Subject: Mains port for our outdoor inverters

Hello,

We build solar inverters that hang outdoors, and we need the equipment half of their mains connection: a sealed panel-mount power connector with its leads attached. A cable plug, which you will draw afterwards to suit it, pushes on from outside. We need about 100,000 connectors a year.

It carries line, neutral and earth at 690 V AC and 35 A continuous, and must withstand a 6 kV impulse with the plug on. Our terminals take 6 mm² fine-stranded leads in black, blue and green-yellow. The leads must reach 120 mm beyond the back of the connector. Earth has to connect first and part last, and the plug must fit only one way round. It is never parted under load, and perhaps 50 times in its life.

The enclosure has a metric gland hole, 25.2 to 25.5 mm across with a flat 11.3 mm from the centre, in a wall 1 to 4 mm thick. Once mounted, it must stay within a circle of 45 mm on each side of the wall. The rigid part may reach 20 mm behind the inner face and 35 mm beyond the outer one. Our fitters must be able to mount and replace it with an ordinary spanner, and it must not turn in the hole.

The air runs from −40 to +60 °C, with rain and occasional flooding, so we need IP68 with the plug on. Plastics must be flame class V-0. With the plug off, the standard test finger must not touch a live contact.

The plug must go on and come off with one gloved hand and no tools, yet hold against a 70 N tug on its cable. A 70 N tug on any one lead inside must not loosen anything.

Regards

# The design

**What the hole and the tugs ask for**

The hole fixes the thread: M25 × 1.5, whose nut has a least bore of 23.4 mm. Whatever passes through the nut must fit that circle. The current needs at least the leads' 6 mm² of metal all along each path. I check the contacts at 80 N per lead, a little above the 70 N asked.

I choose 4 N m for the nut. At a nut factor of 0.2 that gives 4 / (0.2 × 0.025) = 800 N of clamping force, the largest lasting load on the plastic.

**Flange inside, nut outside**

With a flange outside and a nut inside, the whole rear end would have to pass the 25.2 mm hole, and the fitter would turn the nut among the leads. I put the flange inside. The nose goes out through the wall and the nut follows over it, so the rear can be 29 mm across and the spanner works in the open.

The flange is 35.5 mm across and 5.5 mm thick. A flat on the thread, 10.9 mm off centre, lies 0.4 mm inside the hole's flat. It limits turning to a few degrees, and friction under the flange helps while the nut is tightened. Two flats 32 mm apart let a spanner hold the flange.

**Three poles inside a 23.4 mm circle**

Three contacts in a row at 7.2 mm pitch, with 5.7 mm bores, 1 mm outer walls and a seal standing 0.9 mm proud, would need 14.4 + 5.7 + 2 + 1.8 = 23.9 mm. That doesn't pass the nut. A triangle does: line and neutral stand 7.8 mm apart with earth above them, in a nose 21.4 mm wide. At least 1.4 mm of plastic remains between bores.

The nose is D-shaped, with two channels and three notches, so a plug made to match enters one way only. The live tips stand 5 mm behind the face. A fingertip of 4 mm radius sinks 1.2 mm into a bore and stops 3.8 mm short of them.

**A latch that passes the nut**

A screwed coupling ring would hold more, but it takes several turns in a glove. I use a springy tongue on top of the nose. Its root is at the thread end, and its crossbar has a ramp in front and a square catch behind. The plug clicks on, and a press on the tongue frees it.

The crossbar is 8.2 mm wide with its top 10.6 mm off the axis, so its corners lie on a 22.8 mm circle and clear the nut by 0.3 mm a side. Its underside is 2.9 mm above the nose. That holds the plug's 1.5 mm sleeve, 0.5 mm of clearance under it, and the 0.9 mm by which the tongue's tip must dip to clear the hooks. The tongue widens from 3.8 to 6.4 mm toward its root to spread the bending.

**Two seals, neither carrying the clamp load**

A flat gasket under the flange would carry the nut's load and relax with it. Instead a bought 24.5 × 2 O-ring sits in a groove 1.55 mm deep and the flange lands hard on the wall. The groove alone sets the squeeze: (2 − 1.55) / 2 = 22%. The ring fills about 83% of the groove, which leaves room for swelling.

The plug seals on a two-lipped EPDM ring round the nose. It stands 0.9 mm proud of the nose and the plug's mouth is 0.5 mm clear of it, so its 1.6 mm section is squeezed by 0.4 mm, or 25%.

**Holding the contacts**

Moulding the pins into the body would mean loading pins, or whole leads, into the tool at every shot. I crimp the leads first and hold the pins with a separate retainer. Each pin has a neck that clips sideways into a fork on the retainer. When the retainer enters the body, the shanks slide into guide holes and can no longer leave their forks. Each collar is then trapped between its fork and a boss.

Four barbed arms on the body snap into windows in the retainer. A pull on a lead runs from collar to fork, cap, barbs and body. At 80 N the collar bears on about 7 mm² of fork, or 11 MPa.

All three pins are alike. Earth leads because its seat is 2 mm further forward. Barriers on the retainer separate the crimps.

**Materials and how each piece is made**

- **Body and retainer:** injection-moulded flame-retardant polycarbonate. Glass-filled polyamide would be stiffer, but the arms and forks bend by an estimated 2% at assembly, too near its breaking strain. The body's tool has two slides for latch, seal groove and thread, and two for the barbs. The O-ring groove is formed in unsplit steel, so no parting line crosses it. The bores and hollows have 0.6° of draft.
- **Nut:** injection-moulded glass-filled polyamide, which creeps less and never has to flex. A threaded core unscrews from it.
- **Pins:** turned from soft brass bar, so that the barrel takes a crimp, then silver-plated over nickel. The 3 mm shank has 7.1 mm², or 5 A/mm² at 35 A.
- **Nose seal:** compression-moulded, parting between the lips.
- **Bought:** the O-ring and the lead wire.

**Order of assembly**

Cut, strip and crimp the leads. Draw each one tail first through the retainer and clip in its pin. Push the retainer into the body until it snaps, and tug each lead. Stretch on the O-ring, then the nose seal, test the circuit and run the nut on.

**Check against the brief**

- **35 A:** to be tested. Each live 6 mm² lead is about 0.5 mΩ and loses 0.6 W, each live pin about 0.2 W. I estimate a rise under 45 K, so up to 105 °C in 60 °C air. Ordinary XLPE is rated for 90 °C, so the leads need a grade rated for at least 105 °C.
- **690 V and 6 kV, plug on:** to be tested. I estimate 8.4 mm through air and 10 mm along surfaces between line and neutral inside.
- **Leads:** met. They are 6 mm² in black, blue and green-yellow, 150 mm long, and reach about 137 mm past the cap.
- **Earth first:** met, by 1.75 mm after 0.25 mm of end play, once the plug's sockets are made level.
- **One way round:** met by the outline, once the plug matches it.
- **50 matings:** to be tested.
- **Hole and wall:** met. About 3.5 turns engage at both 1 and 4 mm.
- **Room:** met. The nut is 38.4 mm across and the flange 35.5 mm. The rigid part reaches 17 mm behind the wall, and 30 mm beyond a 1 mm wall.
- **Spanner:** met. The nut is 34 mm across flats.
- **No turning in the hole:** to be tested. The flat allows a few degrees before it bears, and on a 1 mm wall its edge bears over only 1 mm.
- **IP68 and −40 to +60 °C:** to be tested. The slides' split line crosses the nose seal's groove and must be kept free of flash.
- **V-0:** not shown yet. The three plastic mouldings have V-0 grades, but the class depends on thickness, and the body's and retainer's grades must hold it at walls of 1 mm and a little less; the leads' insulation is still to be confirmed.
- **Test finger:** met, with 3.8 mm to spare.
- **70 N on a lead:** missed on paper beside a hot pin. At 80 N I estimate 27 MPa in the arms and 50 MPa in the forks' corners, against yield near 60 MPa at room temperature. At 70 N the forks' corners still see about 44 MPa, and at 105 °C polycarbonate yields near 40 MPa. Before the tools are cut, the forks must be thickened, and the pins' necks lengthened to suit, until they hold at that heat; the model doesn't have this yet. The first mouldings must then pass the tug hot.
- **70 N on the cable:** missed on paper. The surface of the crossbar's fillets starts to yield at an estimated 63 N. A larger fillet would eat into the square catch face, which has 1.4 mm left on each side. Before the body's tool is cut, the crossbar must instead grow toward the mating face until the estimate passes 70 N with a margin at 60 °C, where polycarbonate is weaker, and its underside must rise toward the tip to clear the plug's sleeve on release. The model still has the crossbar without either change. The first mouldings must then hold the tug at that heat.
- **One gloved hand:** to be tested with the first plug. I estimate 5 N to release.
- **100,000 a year:** not shown. That takes 300,000 pins and crimps; cavities, cycle times and crimping capacity must be worked out.

Four weak spots remain:

- The nut's load averages 800 N / 175 mm² = 4.6 MPa in the threaded neck, but the flange's root sees an estimated 15 to 24 MPa. That is more than I like to leave on polycarbonate for years, so the flange must grow thicker at the back, where 3 mm of room is left, and then pass a warm creep test. The O-ring's squeeze doesn't depend on that preload.
- Forcing the tongue right down onto the bare nose may leave it slightly bent. A stop under it would block the plug's sleeve. The blind cap described next must therefore reach under the tongue and stop it just past the 0.9 mm dip that frees it, and the first mouldings must still latch after being pressed right down.
- With the plug off, the contacts are open to water, which could bridge live pins or carry their voltage to a hand. Before any connector goes outdoors it must have a blind cap, still to be drawn, that latches on like the plug and squeezes the same nose seal, at the cost of one more moulding. Rain can still get in while plug and cap change places, so the pins must be dead before either comes off.
- A fault of 0.7 kA puts 99 A/mm² through a pin. That heats the brass by about 23 K every 0.1 s, so from 105 °C it softens the polycarbonate, near 140 °C, in about 0.15 s. The breaker that feeds the cable must cut such a fault within 0.1 s, and a unit that has carried it for longer should be replaced.

design.py (build123d, millimetres) builds the pieces and their assembly, and ends with product, the parts list, where each made piece names the folder of its shop programs. Its other words: bodies: what moves as one, the first standing still; joins: how the copies of a body hold; joints: a tree, each at 0 in the pose drawn; after: joints that move first; stops: copies that meet at the end of a range; order: each copy with the way it comes from, and how far; show: about six seconds of the product at work; stands: false if it is held, hung or bolted down; mounted: what a wall, door or bench holds; comes_out: pulls right out; part_of: the larger machine; limbs: a latch, tab or flap that bends as part of its piece; yearly: how many are made in a year; spec: the ratings, loads, sizes and flows of such a product; tools: tool points with their payload; harnesses: wires and cables with their ends, holds and runs, cut to length.

FILE: design.py
"""Three-pole panel feed-through connector, 690 V 35 A. Y runs back from the mating face; nut and pins have origins of their own."""
from math import cos, radians, sin, tan

from build123d import *


DRAFT = 0.6
PLAY = 0.1
SIDE_PLAY, END_PLAY = 0.2, 0.25  # between two mouldings, each within 0.1
EDGE = 0.3

# Nose
NOSE_R, NOSE_TOP, NOSE_CORNER, NOSE_L = 10.7, 6.1, 4, 17
POLE_X, POLE_Z, EARTH_Z = 3.9, -4.3, 1.7
POLES = {"L": (-POLE_X, POLE_Z), "N": (POLE_X, POLE_Z), "PE": (0, EARTH_Z)}
BORE_D, BORE_L = 5.7, 16  # depth
KEYWAY_L = 11
CHANNEL_X, CHANNEL_W, CHANNEL_FLOOR, CHANNEL_R = 4.3, 4.8, 4.4, 1.2
KEY_ANGLE, KEY_W, KEY_FLOOR, KEY_R = 17, 4, 8.3, 1.5
NOTCH_W, NOTCH_FLOOR, NOTCH_R = 2.7, 9, 0.4
GROOVE_Y, GROOVE_W, GROOVE_DEPTH = 12, 3.5, 0.7  # depth
SEAL_W, SEAL_BAND, SEAL_H, LIP_R = 2.6, 0.8, 1.6, 0.55  # squeezed 25% by a plug whose mouth is 0.5 clear of the nose
SEAL_STRETCH = 0.25  # a side; the seal is drawn as moulded, and stands 0.9 proud once stretched on

# Panel mounting: M25 x 1.5 to IEC 60423, for a hole of 25.2 to 25.5 with a flat 11.3 off centre, in a wall of 1 to 4
THREAD_D, PITCH, THREAD_Y, THREAD_FLAT = 25, 1.5, 18, 10.9
NECK_L, FLAT_ROOT_R = 1, 0.4  # a plain neck behind the thread centres the body in the wall
COLLAR_R, COLLAR_FLAT = 11.3, 9.7
FLANGE_Y, FLANGE_RIM, FLANGE_D, FLANGE_AF = 31, 2.2, 35.5, 32
FLANGE_T, FLANGE_BACK_D = 5.5, 29.5
RING_BORE, RING_CORD = 24.5, 2  # O-ring, 70 Shore A, drawn before it is stretched onto the neck
GLAND_D, GLAND_DEPTH, GLAND_ROOT_R = 30, 1.55, 1  # the flange lands on the wall, so its groove sets the O-ring's squeeze
NUT_Y, NUT_T, NUT_AF, NUT_D, NUT_FACE_D, NUT_CONE = 22, 6.5, 34, 38.4, 33, 1.4
POCKET_Y, POCKET_W, POCKET_L, POCKET_DEPTH, POCKET_SLOPE, POCKET_DRAFT = 3.8, 3.8, 16.6, 2.2, 35, 5
NUT_CORING_R, NUT_CORING_D, NUT_CORING_L = 15.7, 2.4, 4.5
AXIS_Z = FLANGE_D / 2
NECK_Y = FLANGE_Y - NECK_L
GLAND_Y = FLANGE_Y + GLAND_DEPTH
BACK_Y = FLANGE_Y + FLANGE_T

LATCH_Y, LATCH_Z = 3.5, 9
LATCH_RELEASE, LATCH_SWING = 4, 12.8  # degrees until it clears the plug's hooks, and until it lands on the bare nose
LATCH_TIP_W, LATCH_TIP_T, LATCH_ROOT_W, LATCH_ROOT_T, LATCH_FILLET = 3.8, 1.3, 6.4, 1.5, 0.8
BAR_W, BAR_L, BAR_H, BAR_FRONT, BAR_RAMP = 8.2, 2.5, 1.6, 0.8, 1.5
CATCH_Y = LATCH_Y + BAR_L

# Inside of the body
ROOM_R, ROOM_TOP, ROOM_CORNER, FLOOR_Y = 8.7, 7.7, 2, 17.3
SHOULDER_Y, SHOULDER_Z, SLOT_FLOOR = 19, 3.6, 9.5
BOSS_D, GUIDE_D, GUIDE_MOUTH_D, SEAT_Y = 5.3, 3.2, 4, 23.5
LOBE_X, LOBE_Z, LOBE_D, LOBE_Y = 6.3, 1.1, 3.6, 2
EARTH_LEAD = 2  # the three pins are alike; earth makes first because its seat lies further forward
SEATS = {"L": SEAT_Y, "N": SEAT_Y, "PE": SEAT_Y - EARTH_LEAD}
OUTWARD = {"L": 210, "N": -30, "PE": 90}  # degrees; the open side of each pole, away from the barriers

# Pins
PIN_D, TIP_Y, PIN_BREAK = 3, 5, 0.2  # diameter
BARREL_D, PIN_COLLAR, PIN_NECK_D, PIN_NECK, PIN_TAIL = 4.8, 1.5, 3.2, 3, 14.5
CRIMP_D, CRIMP_L, DRILL_POINT, SIGHT_D, SIGHT_Y = 3.5, 8.5, 140, 1.2, 7  # for 6 mm2 to IEC 60228 class 5
CRIMP_DEPTH = CRIMP_L + CRIMP_D / 2 / tan(radians(DRILL_POINT / 2))
PIN_SHANK = SEAT_Y - TIP_Y

# Retainer
CAP_R, CAP_TOP, CAP_CORNER, CAP_WALL, END_Y = 14.4, 5.8, 1.8, 1.3, 48
STEP_X, STEP_Z = 11.8, 4.8
WINDOW_Y, WINDOWS = 43, [(-7.8, -2.9), (0.6, 4.1)]  # lower and upper edge of each pair; plain rectangles
ARMS = [(-7.5, -3.6), (1, 3.8)]  # the lower pair rises as it bends inward, and has more room above
ARM_T, ARM_TIP_T, ARM_ROOT_R, BARB, BARB_L = 1.9, 1.2, 0.5, 0.5, 2.8
TUBE_Y, TUBE_D, TUBE_BREAK, CHAMBER_D = 43, 8.1, 0.2, 5.7  # the chambers take a swollen crimp, and leads up to 5.9 across
HUB_Z, HUB_D, BARRIER_T, BARRIER_ANGLE = -2.6, 7.6, 1.1, 33
WEB_X, WEB_Y, WEB_Z, SADDLE_W, SADDLE_Z = 7.6, 37.5, 2.4, 5.4, 3.8
FORK_T, FORK_MOUTH, FORK_FLARE, CLIP_TRAVEL = 2.8, 3, 4.8, 4.5
FORKS = {net: seat + PIN_COLLAR for net, seat in SEATS.items()}

# Leads: colour, and where each lies once they are gathered side by side
LEAD_L, LEAD_GATHER, AMPS = 150, 18, 35  # length
LEADS = {"L": ("black", -4.6, -5.8), "N": ("blue", -0.3, -3.5), "PE": ("green-yellow", 6, 0)}


def station(y):
    """The cross-section plane at y; it faces the mating end."""
    return Plane.XZ.offset(-y)


def d_shape(r, top, corner, inset=0):
    """A circle with a flat top and rounded shoulders."""
    with BuildSketch() as outline:
        Circle(r - inset)
        with Locations((0, top - inset + r)):
            Rectangle(2 * r, 2 * r, mode=Mode.SUBTRACT)
        if corner:
            fillet(outline.vertices().group_by(Axis.Y)[-1], corner - inset)
    return outline.sketch


def pole(net):
    """A pole's place in a cross-section, with x toward its open side."""
    return Pos(*POLES[net]) * Rot(Z=OUTWARD[net])


def socket_bores():
    """The three bores that take the plug's sockets."""
    with BuildPart() as bores:
        with BuildSketch(station(0)):
            with Locations(*POLES.values()):
                Circle(BORE_D / 2)
        extrude(amount=-BORE_L, taper=DRAFT)
    return bores.part


def contact_room():
    """The hollow of the body, with a guide boss for each pin"""
    with BuildPart() as room:
        with BuildSketch(station(FLOOR_Y)):
            add(d_shape(ROOM_R, ROOM_TOP, ROOM_CORNER))
        extrude(amount=FLOOR_Y - BACK_Y, taper=-DRAFT)
        fillet(room.faces().sort_by(Axis.Y)[0].edges(), EDGE)
        # A slot for the barrier between line and neutral
        with BuildSketch(station(FLOOR_Y)):
            RectangleRounded(BARRIER_T + 2 * SIDE_PLAY, SLOT_FLOOR, EDGE, align=(Align.CENTER, Align.MAX))
        extrude(amount=FLOOR_Y - BACK_Y, taper=-DRAFT)
        # The wall behind the shoulder
        with BuildSketch(station(SHOULDER_Y)):
            with Locations((0, SHOULDER_Z)):
                Rectangle(THREAD_D, ROOM_TOP, align=(Align.CENTER, Align.MIN))
        extrude(amount=SHOULDER_Y - FLOOR_Y, taper=-DRAFT, mode=Mode.SUBTRACT)
        # Coring keeps the walls of the nose even
        with BuildSketch(station(FLOOR_Y)):
            with Locations((-LOBE_X, LOBE_Z), (LOBE_X, LOBE_Z)):
                Circle(LOBE_D / 2)
        extrude(amount=FLOOR_Y - LOBE_Y, taper=DRAFT)
        # The bosses stop the pins' collars and lengthen the creepage paths; each guide has a lead-in
        for net, seat in SEATS.items():
            with BuildSketch(station(seat)):
                with Locations(pole(net) * Pos(BOSS_D / 2, 0)):
                    SlotOverall(2 * BOSS_D, BOSS_D)
            extrude(amount=seat - FLOOR_Y, taper=-DRAFT, mode=Mode.SUBTRACT)
            with BuildSketch(station(BORE_L)):
                with Locations(pole(net)):
                    Circle(GUIDE_D / 2)
            extrude(amount=BORE_L - seat, taper=-DRAFT)
            with BuildSketch(station(seat)):
                with Locations(pole(net)):
                    Circle(GUIDE_MOUTH_D / 2)
            extrude(amount=GUIDE_MOUTH_D - GUIDE_D, taper=30)
    return room.part


def latch():
    """A tapered tongue, and a crossbar with a ramp in front and a square catch behind."""
    top, root_z = LATCH_Z + BAR_H, THREAD_FLAT - LATCH_ROOT_T
    with BuildPart() as tongue:
        with BuildSketch(Plane.YZ) as side:
            Polygon((LATCH_Y, LATCH_Z), (CATCH_Y, LATCH_Z), (CATCH_Y + BAR_L, top - LATCH_TIP_T), (NOSE_L, root_z),
                    (NOSE_L, SHOULDER_Z), (SHOULDER_Y, SHOULDER_Z), (SHOULDER_Y, THREAD_FLAT), (NOSE_L, THREAD_FLAT),
                    (LATCH_Y + BAR_RAMP, top), (LATCH_Y, LATCH_Z + BAR_FRONT), align=None)
            fillet(side.vertices().sort_by_distance((NOSE_L, root_z))[0], LATCH_FILLET)
        extrude(amount=BAR_W, both=True)
        with BuildSketch() as plan:
            Polygon((0, LATCH_Y), (BAR_W / 2, LATCH_Y), (BAR_W / 2, CATCH_Y), (LATCH_TIP_W / 2, CATCH_Y),
                    (LATCH_ROOT_W / 2, NOSE_L), (LATCH_ROOT_W / 2, SHOULDER_Y), (0, SHOULDER_Y), align=None)
            fillet(plan.vertices().sort_by_distance((LATCH_TIP_W / 2, CATCH_Y))[0], LATCH_FILLET)
            mirror(about=Plane.YZ)
        extrude(amount=THREAD_D, mode=Mode.INTERSECT)
    return tongue.part


def flange():
    """A disc with a coned back, two spanner flats and a groove for the O-ring."""
    with BuildPart() as disc:
        with BuildSketch() as profile:
            Polygon((0, FLANGE_Y), (THREAD_D / 2, FLANGE_Y), (THREAD_D / 2, GLAND_Y), (GLAND_D / 2, GLAND_Y), (GLAND_D / 2, FLANGE_Y),
                    (FLANGE_D / 2, FLANGE_Y), (FLANGE_D / 2, FLANGE_Y + FLANGE_RIM), (FLANGE_BACK_D / 2, BACK_Y), (0, BACK_Y), align=None)
            fillet(profile.vertices().sort_by_distance((THREAD_D / 2, GLAND_Y))[0], GLAND_ROOT_R)
            fillet(profile.vertices().sort_by_distance((GLAND_D / 2, GLAND_Y))[0], EDGE)
        revolve(axis=Axis.Y)
        with BuildSketch(station(FLANGE_Y)):
            Rectangle(FLANGE_AF, 2 * FLANGE_D)
        extrude(amount=-FLANGE_T, taper=DRAFT, mode=Mode.INTERSECT)
    return disc.part


def make_body():
    with BuildPart() as body:
        # Nose, with the groove for its seal
        with BuildSketch(station(GROOVE_Y)) as nose:
            add(d_shape(NOSE_R, NOSE_TOP, NOSE_CORNER))
        extrude(amount=GROOVE_Y, taper=DRAFT)
        fillet(body.faces().sort_by(Axis.Y)[0].edges(), EDGE)
        with BuildSketch(station(GROOVE_Y)):
            add(d_shape(NOSE_R, NOSE_TOP, NOSE_CORNER, GROOVE_DEPTH))
        extrude(amount=-GROOVE_W)
        with BuildSketch(station(NOSE_L)):
            add(nose.sketch_local)
        extrude(amount=NOSE_L - GROOVE_Y - GROOVE_W)
        # Two channels and three key notches
        keyways = [(Pos(side * CHANNEL_X, CHANNEL_FLOOR), CHANNEL_W, CHANNEL_R) for side in (-1, 1)]
        keyways += [(Rot(Z=side * (90 + KEY_ANGLE)) * Pos(0, KEY_FLOOR), KEY_W, KEY_R) for side in (-1, 1)]
        keyways += [(Rot(Z=180) * Pos(0, NOTCH_FLOOR), NOTCH_W, NOTCH_R)]
        with BuildSketch(station(0)):
            for place, width, corner in keyways:
                with Locations(place):
                    RectangleRounded(width, 5, corner, align=(Align.CENTER, Align.MIN))
        extrude(amount=-KEYWAY_L, taper=DRAFT, mode=Mode.SUBTRACT)
        # Collar, thread and neck; the flat keys the body in a D-shaped hole; the thread is drawn plain
        with BuildSketch(station(NOSE_L)):
            add(d_shape(COLLAR_R, COLLAR_FLAT, 0))
        extrude(amount=NOSE_L - THREAD_Y)
        with BuildSketch():
            Polygon((0, THREAD_Y), (COLLAR_R, THREAD_Y), (THREAD_D / 2, THREAD_Y + 1), (THREAD_D / 2, FLANGE_Y), (0, FLANGE_Y), align=None)
        revolve(axis=Axis.Y)
        with BuildSketch(Plane.YZ):
            with Locations((FLANGE_Y, THREAD_FLAT)):
                RectangleRounded(FLANGE_Y, THREAD_D, FLAT_ROOT_R, align=(Align.MAX, Align.MIN))
        extrude(amount=THREAD_D, both=True, mode=Mode.SUBTRACT)
        add(flange())
        add(latch())
        add(snap_arms())
        add(socket_bores(), mode=Mode.SUBTRACT)
        add(contact_room(), mode=Mode.SUBTRACT)
    return body.part


def snap_arms():
    """Four tapered, barbed arms behind the flange that catch in the retainer's windows"""
    r, catch = CAP_R - CAP_WALL, WINDOW_Y + END_PLAY
    with BuildPart() as arms:
        with BuildSketch() as profile:
            Polygon((r - ARM_T, BACK_Y), (r, BACK_Y), (r - PLAY, catch), (r + BARB, catch), (r + BARB, catch + EDGE),
                    (r - PLAY, WINDOW_Y + BARB_L), (r - PLAY - ARM_TIP_T, WINDOW_Y + BARB_L), align=None)
            with Locations((r - ARM_T / 2, BACK_Y)):
                Rectangle(2 * ARM_T, ARM_T, align=(Align.CENTER, Align.MAX))
            fillet(profile.vertices().sort_by_distance((r - ARM_T / 2, BACK_Y))[:2], ARM_ROOT_R)
        revolve(axis=Axis.Y)
        with BuildSketch(station(BACK_Y)):
            for low, high in ARMS:
                with Locations((0, (low + high) / 2)):
                    Rectangle(FLANGE_D, high - low)
        extrude(amount=BACK_Y - END_Y, mode=Mode.INTERSECT)
    return arms.part


def nut_pocket():
    """The pocket in the nut's top flat."""
    with BuildPart() as pocket:
        for depth in (0, POCKET_DEPTH):
            with BuildSketch(Plane.XY.offset(NUT_AF / 2 - depth)):
                with Locations((0, POCKET_Y)):
                    Rectangle(POCKET_L - 2 * depth / tan(radians(POCKET_SLOPE)), POCKET_W - 2 * depth * tan(radians(POCKET_DRAFT)))
        loft()
    return pocket.part


def make_nut():
    with BuildPart() as nut:
        with BuildSketch(station(NUT_T)):
            RegularPolygon(NUT_AF / 2, 6, major_radius=False)
            Circle(NUT_D / 2, mode=Mode.INTERSECT)
        extrude(amount=NUT_T, taper=DRAFT)
        # Coned front, and the threaded bore with a lead-in at each end; the rear one clears the body's neck
        r = THREAD_D / 2
        with BuildSketch():
            Polygon((r, EDGE), (r + EDGE, 0), (NUT_FACE_D / 2, 0), (NUT_D / 2, NUT_CONE), (NUT_D, NUT_T),
                    (r + EDGE, NUT_T), (r, NUT_T - NECK_L), align=None)
        revolve(axis=Axis.Y, mode=Mode.INTERSECT)
        with Locations(*[Rot(Y=60 * k) for k in range(6)]):
            add(nut_pocket(), mode=Mode.SUBTRACT)
        # The corners are cored from behind
        with BuildSketch(station(NUT_T)):
            with PolarLocations(NUT_CORING_R, 6):
                Circle(NUT_CORING_D / 2)
        extrude(amount=NUT_CORING_L, taper=DRAFT, mode=Mode.SUBTRACT)
    return nut.part


def crimp_chambers():
    """The room for each crimp and its lead, behind the forks"""
    with BuildPart() as chambers:
        for net, y in FORKS.items():
            with BuildSketch(station(y + FORK_T)):
                with Locations(pole(net)):
                    Circle(CHAMBER_D / 2)
            extrude(amount=y + FORK_T - END_Y, taper=-DRAFT)
    return chambers.part


def cap_hollow():
    """The room inside the retainer's cap."""
    with BuildPart() as hollow:
        with BuildSketch(station(END_Y - CAP_WALL)):
            add(d_shape(CAP_R, CAP_TOP, CAP_CORNER, CAP_WALL))
        extrude(amount=END_Y - CAP_WALL - BACK_Y, taper=-DRAFT)
        # A lead-in for the barbs, which also clears the roots of their arms
        with BuildSketch(station(BACK_Y)):
            add(d_shape(CAP_R, CAP_TOP, CAP_CORNER, CAP_WALL - BARB))
        extrude(amount=-CAP_WALL, taper=30)
    return hollow.part


def make_retainer():
    with BuildPart() as retainer:
        # Three barriers between the poles
        with BuildSketch(station(FLOOR_Y + END_PLAY)):
            with Locations(*[Pos(0, HUB_Z) * Rot(Z=a) for a in (BARRIER_ANGLE, 180 - BARRIER_ANGLE)]):
                Rectangle(2 * ROOM_R, BARRIER_T, align=(Align.MIN, Align.CENTER))
            Circle(ROOM_R - SIDE_PLAY, mode=Mode.INTERSECT)
            with Locations((0, HUB_Z)):
                Rectangle(BARRIER_T, HUB_Z + SLOT_FLOOR - SIDE_PLAY, align=(Align.CENTER, Align.MAX))
        barriers = extrude(amount=FLOOR_Y + END_PLAY - END_Y, taper=-DRAFT, mode=Mode.PRIVATE)
        # Cap, with a lip that covers the top of the body's hollow
        with BuildSketch(station(END_Y)):
            add(d_shape(CAP_R, CAP_TOP, CAP_CORNER))
        extrude(amount=END_Y - BACK_Y, taper=-DRAFT)
        fillet(retainer.faces().sort_by(Axis.Y)[-1].edges(), EDGE)
        with BuildSketch(station(BACK_Y)):
            add(d_shape(ROOM_R, ROOM_TOP, ROOM_CORNER, -CAP_WALL))
        extrude(amount=-CAP_WALL)
        add(cap_hollow(), mode=Mode.SUBTRACT)
        # Windows for the body's barbs
        with BuildSketch(station(WINDOW_Y)):
            for low, high in WINDOWS:
                with Locations((0, (low + high) / 2)):
                    Rectangle(FLANGE_D, high - low)
        extrude(amount=WINDOW_Y + CAP_WALL - END_Y, mode=Mode.SUBTRACT)
        # The upper windows open through the roof, and the end wall steps down behind them
        with BuildSketch(Plane.YZ.offset(STEP_X)):
            Polygon((WINDOW_Y, WINDOWS[1][0]), (END_Y - CAP_WALL, WINDOWS[1][0]), (END_Y - CAP_WALL, STEP_Z), (END_Y, STEP_Z),
                    (END_Y, CAP_R), (WINDOW_Y, CAP_R), align=None)
        step = extrude(amount=CAP_R, mode=Mode.SUBTRACT)
        mirror(step, about=Plane.YZ, mode=Mode.SUBTRACT)
        add(barriers)
        # Webs tie the barriers to the cap's roof and floor, and a saddle under the roof guides the earth lead
        with BuildSketch(station(WEB_Y)):
            with Locations((-WEB_X, WEB_Z), (WEB_X, WEB_Z)):
                Rectangle(BARRIER_T, CAP_TOP - CAP_WALL / 2 - WEB_Z, align=(Align.CENTER, Align.MIN))
            with Locations((0, HUB_Z)):
                Rectangle(BARRIER_T, HUB_Z + CAP_R - CAP_WALL / 2, align=(Align.CENTER, Align.MAX))
            with Locations((0, SADDLE_Z)):
                Rectangle(SADDLE_W, CAP_WALL, align=(Align.CENTER, Align.MIN))
        extrude(amount=WEB_Y + CAP_WALL - END_Y, taper=-DRAFT)
        # A tube round each lead, and a hub that cradles the crimps
        with BuildSketch(station(TUBE_Y)):
            with Locations(*POLES.values()):
                Circle(TUBE_D / 2)
        extrude(amount=TUBE_Y + CAP_WALL - END_Y, taper=-DRAFT)
        with BuildSketch(station(FORKS["PE"])):
            with Locations((0, HUB_Z)):
                Circle(HUB_D / 2)
        extrude(amount=FORKS["PE"] + CAP_WALL - END_Y, taper=-DRAFT)
        # Each pin's neck clips sideways into a fork on the hub; the body's guide then keeps it from coming out
        for net, y in FORKS.items():
            with BuildSketch(station(y)) as fork:
                with Locations(pole(net)):
                    Circle(CHAMBER_D / 2)
            extrude(amount=-FORK_T)
            extrude(fork.sketch, amount=EARTH_LEAD, taper=-DRAFT, mode=Mode.SUBTRACT)
            with BuildSketch(station(y)):
                with Locations(pole(net)):
                    Circle((PIN_NECK_D + PLAY) / 2)
                    Rectangle(CHAMBER_D, FORK_MOUTH, align=(Align.MIN, Align.CENTER))
                    Polygon((-FORK_MOUTH / 2, 0), (FORK_MOUTH, -FORK_FLARE / 2), (FORK_MOUTH, FORK_FLARE / 2), align=None)
            extrude(amount=-FORK_T, mode=Mode.SUBTRACT)
        add(crimp_chambers(), mode=Mode.SUBTRACT)
        chamfer([edge for hole in retainer.faces().sort_by(Axis.Y)[-1].inner_wires() for edge in hole.edges()], TUBE_BREAK)
    return retainer.part


def make_power_pin():
    """A turned crimp pin; its origin is the front of the collar."""
    r, neck_end = BARREL_D / 2, PIN_COLLAR + PIN_NECK
    with BuildPart() as pin:
        with BuildSketch():
            with BuildLine():
                nose = RadiusArc((0, -PIN_SHANK), (PIN_D / 2, PIN_D / 2 - PIN_SHANK), -PIN_D / 2)
                Polyline(nose @ 1, (PIN_D / 2, 0), (r - PIN_BREAK, 0), (r, PIN_BREAK), (r, PIN_COLLAR),
                         (PIN_NECK_D / 2, PIN_COLLAR), (PIN_NECK_D / 2, neck_end), (r, neck_end), (r, PIN_TAIL),
                         (CRIMP_D / 2 + PIN_BREAK, PIN_TAIL), (CRIMP_D / 2, PIN_TAIL - PIN_BREAK), (CRIMP_D / 2, PIN_TAIL - CRIMP_L),
                         (0, PIN_TAIL - CRIMP_DEPTH), nose @ 0)
            make_face()
        revolve(axis=Axis.Y)
        # Inspection hole: the strands show in it before crimping
        with BuildSketch():
            with Locations((0, SIGHT_Y)):
                Circle(SIGHT_D / 2)
        extrude(amount=BARREL_D, mode=Mode.SUBTRACT)
    return pin.part


def make_nose_seal():
    with BuildPart() as seal:
        # A band with two lips
        with BuildSketch(Plane.YZ):
            with Locations((0, NOSE_TOP - GROOVE_DEPTH - SEAL_STRETCH)):
                Rectangle(SEAL_W, SEAL_BAND, align=(Align.CENTER, Align.MIN))
                with Locations((0, SEAL_H / 2)), GridLocations(SEAL_W - 2 * LIP_R, 0, 2, 1):
                    SlotOverall(SEAL_H, 2 * LIP_R, rotation=90)
        sweep(path=(station(0) * d_shape(NOSE_R, NOSE_TOP, NOSE_CORNER, GROOVE_DEPTH + SEAL_STRETCH)).wire())
    return seal.part


def make_panel_gasket():
    with BuildPart() as ring:
        Torus((RING_BORE + RING_CORD) / 2, RING_CORD / 2)
    return ring.part


def at(y, x=0, z=0):
    """A point of the product, given from the connector's axis."""
    return [x, y, AXIS_Z + z]


if __name__ == "__main__":
    power_pin = make_power_pin()
    assembly = Compound(children=[
        Pos(*at(0)) * make_body(),  # Body-1
        Pos(*at(0)) * make_retainer(),  # Retainer-1
        *[Pos(*at(SEATS[net], *POLES[net])) * power_pin for net in POLES],  # Power pin
        Pos(*at(GROOVE_Y + GROOVE_W / 2)) * make_nose_seal(),  # Nose seal-1
        Pos(*at(GLAND_Y - RING_CORD / 2)) * Rot(X=90) * make_panel_gasket(),  # Panel gasket-1
        Pos(*at(NUT_Y)) * make_nut(),  # Nut-1
    ])

PINS = {"L": "Power pin-1", "N": "Power pin-2", "PE": "Power pin-3"}
NUT_ON = (FLANGE_Y - NUT_Y - NUT_T) / PITCH * 360
NUT_OFF = (THREAD_Y - NUT_Y - NUT_T) / PITCH * 360
RESIN = "PC V0"
PIN_METAL = "brass CW617N"  # bar in the soft temper R360, so that the barrel takes the crimp

product = {
    "name": "Three-pole panel feed-through power connector with leads",
    "yearly": 100000,
    "pieces": {
        "Body": {"folder": "body", "material": RESIN, "finish": "black plastic",
                 "threads": [{"male": True, "d": THREAD_D, "pitch": PITCH, "from": [0, THREAD_Y, 0], "to": [0, NECK_Y, 0]}]},
        "Retainer": {"folder": "retainer", "material": RESIN, "finish": "black plastic"},
        "Power pin": {"folder": "power_pin", "material": PIN_METAL, "finish": "silver"},
        "Nose seal": {"folder": "nose_seal", "material": "rubber EPDM", "finish": "black rubber"},
        "Panel gasket": {"bought": f"ORING {RING_BORE}x{RING_CORD}", "material": "rubber EPDM", "finish": "black rubber"},
        "Nut": {"folder": "nut", "material": "PA6-GF30 V0", "finish": "black plastic",
                "threads": [{"male": False, "d": THREAD_D, "pitch": PITCH, "from": [0, 0, 0], "to": [0, NUT_T - NECK_L, 0]}]},
    },
    "bodies": {"connector": ["Body-1"], "nut": ["Nut-1"]},
    "joins": [["Retainer-1", "Body-1", "snap"], *[[pin, "Retainer-1", "snap"] for pin in PINS.values()]],
    "joints": [{"name": "clamp", "type": "screw", "on": "connector", "moves": "nut", "at": at(NUT_Y), "axis": [0, 1, 0],
                "pitch": PITCH, "range": [NUT_OFF, NUT_ON], "comes_out": True}],
    # In use the enclosure's wall lies between nut and flange
    "stops": [{"joint": "clamp", "at": NUT_ON, "between": ["Nut-1", "Body-1"]}],
    # The tongue bends along its whole length and catches in the cable plug, which is sold apart
    "limbs": [{"name": "latch", "of": "Body-1", "box": [[-BAR_W, 0, LATCH_Z - 1], [BAR_W, NOSE_L - PLAY, THREAD_FLAT + 1]],
               "at": at(NOSE_L, 0, THREAD_FLAT - LATCH_ROOT_T / 2), "axis": [1, 0, 0], "range": [0, LATCH_SWING]}],
    # Each lead is cut 8 longer, stripped by that much and crimped in its barrel; strands and indents are not drawn
    "harnesses": [{"name": f"Lead {net}", "after": PINS[net],
                   "ends": {"pin": {"on": PINS[net], "drawn": PINS[net], "by": "crimp", "at": at(SEATS[net] + PIN_TAIL, *POLES[net]), "out": [0, 1, 0]},
                            "tail": {"by": "open", "at": at(SEATS[net] + PIN_TAIL + LEAD_L - 1, x, z), "out": [0, -1, 0]}},
                   "runs": [{"via": ["pin", LEAD_L, at(END_Y, *POLES[net]), at(END_Y + LEAD_GATHER, x, z), "tail"], "dressed": True}],
                   "wires": [[net, "pin.1", "tail.1", f"6 mm2 {colour} XLPE 1000 V", AMPS if net != "PE" else 0]]}
                  for net, (colour, x, z) in LEADS.items()],
    "order": [
        {"put": ["Body-1"]},
        *[{"group": f"crimped lead {net}", "steps": [{"put": [pin]}]} for net, pin in PINS.items()],
        # Each lead is drawn tail first through its tube, and its pin pressed into the fork
        {"group": "insert", "steps": [
            {"put": ["Retainer-1"]},
            *[{"put": [f"@crimped lead {net}"], "path": [[CLIP_TRAVEL * cos(radians(a)), 0, CLIP_TRAVEL * sin(radians(a))], [0, -25, 0]]}
              for net, a in OUTWARD.items()]]},
        {"put": ["@insert"], "from": [0, 1, 0], "travel": 45},
        {"put": ["Panel gasket-1"], "from": [0, -1, 0], "travel": 36},
        {"put": ["Nose seal-1"], "from": [0, -1, 0], "travel": 18},
        {"put": ["Nut-1"], "from": [0, -1, 0], "travel": 32},
    ],
    "show": [{"move": {"clamp": -1080}, "seconds": 1}, {"move": {"clamp": NUT_ON}, "seconds": 2},
             {"move": {"latch": LATCH_RELEASE}, "seconds": 0.8}, {"move": {"latch": 0}, "seconds": 0.4}, {"move": {"clamp": 0}, "seconds": 1.5}],
    "stands": False,
    "mounted": ["Body-1"],
    "part_of": "solar inverter",
    "spec": {
        "mates": [["Body-1", "gland M25"]],
        "swap": {"pull": [0, 1, 0], "grip": "Body-1", "release": "clamp", "live": False, "tools": True},
        "volts": 690, "amps": AMPS, "hz": 50, "ka": 0.7, "bil_kv": 6, "watts_lost": 2, "cooling": "AN",
        "ip": 68,  # from outside, and only in the panel and mated; unmated it is IP2X
        "grams": 27,  # the pieces alone; 57 with the leads
        # A brief pull on one lead at a time, and the nut's tightening torque
        "loads": [*[{"on": pin, "newtons": 80, "way": [0, 1, 0]} for pin in PINS.values()], {"joint": "clamp", "newton_metres": 4}],
    },
}
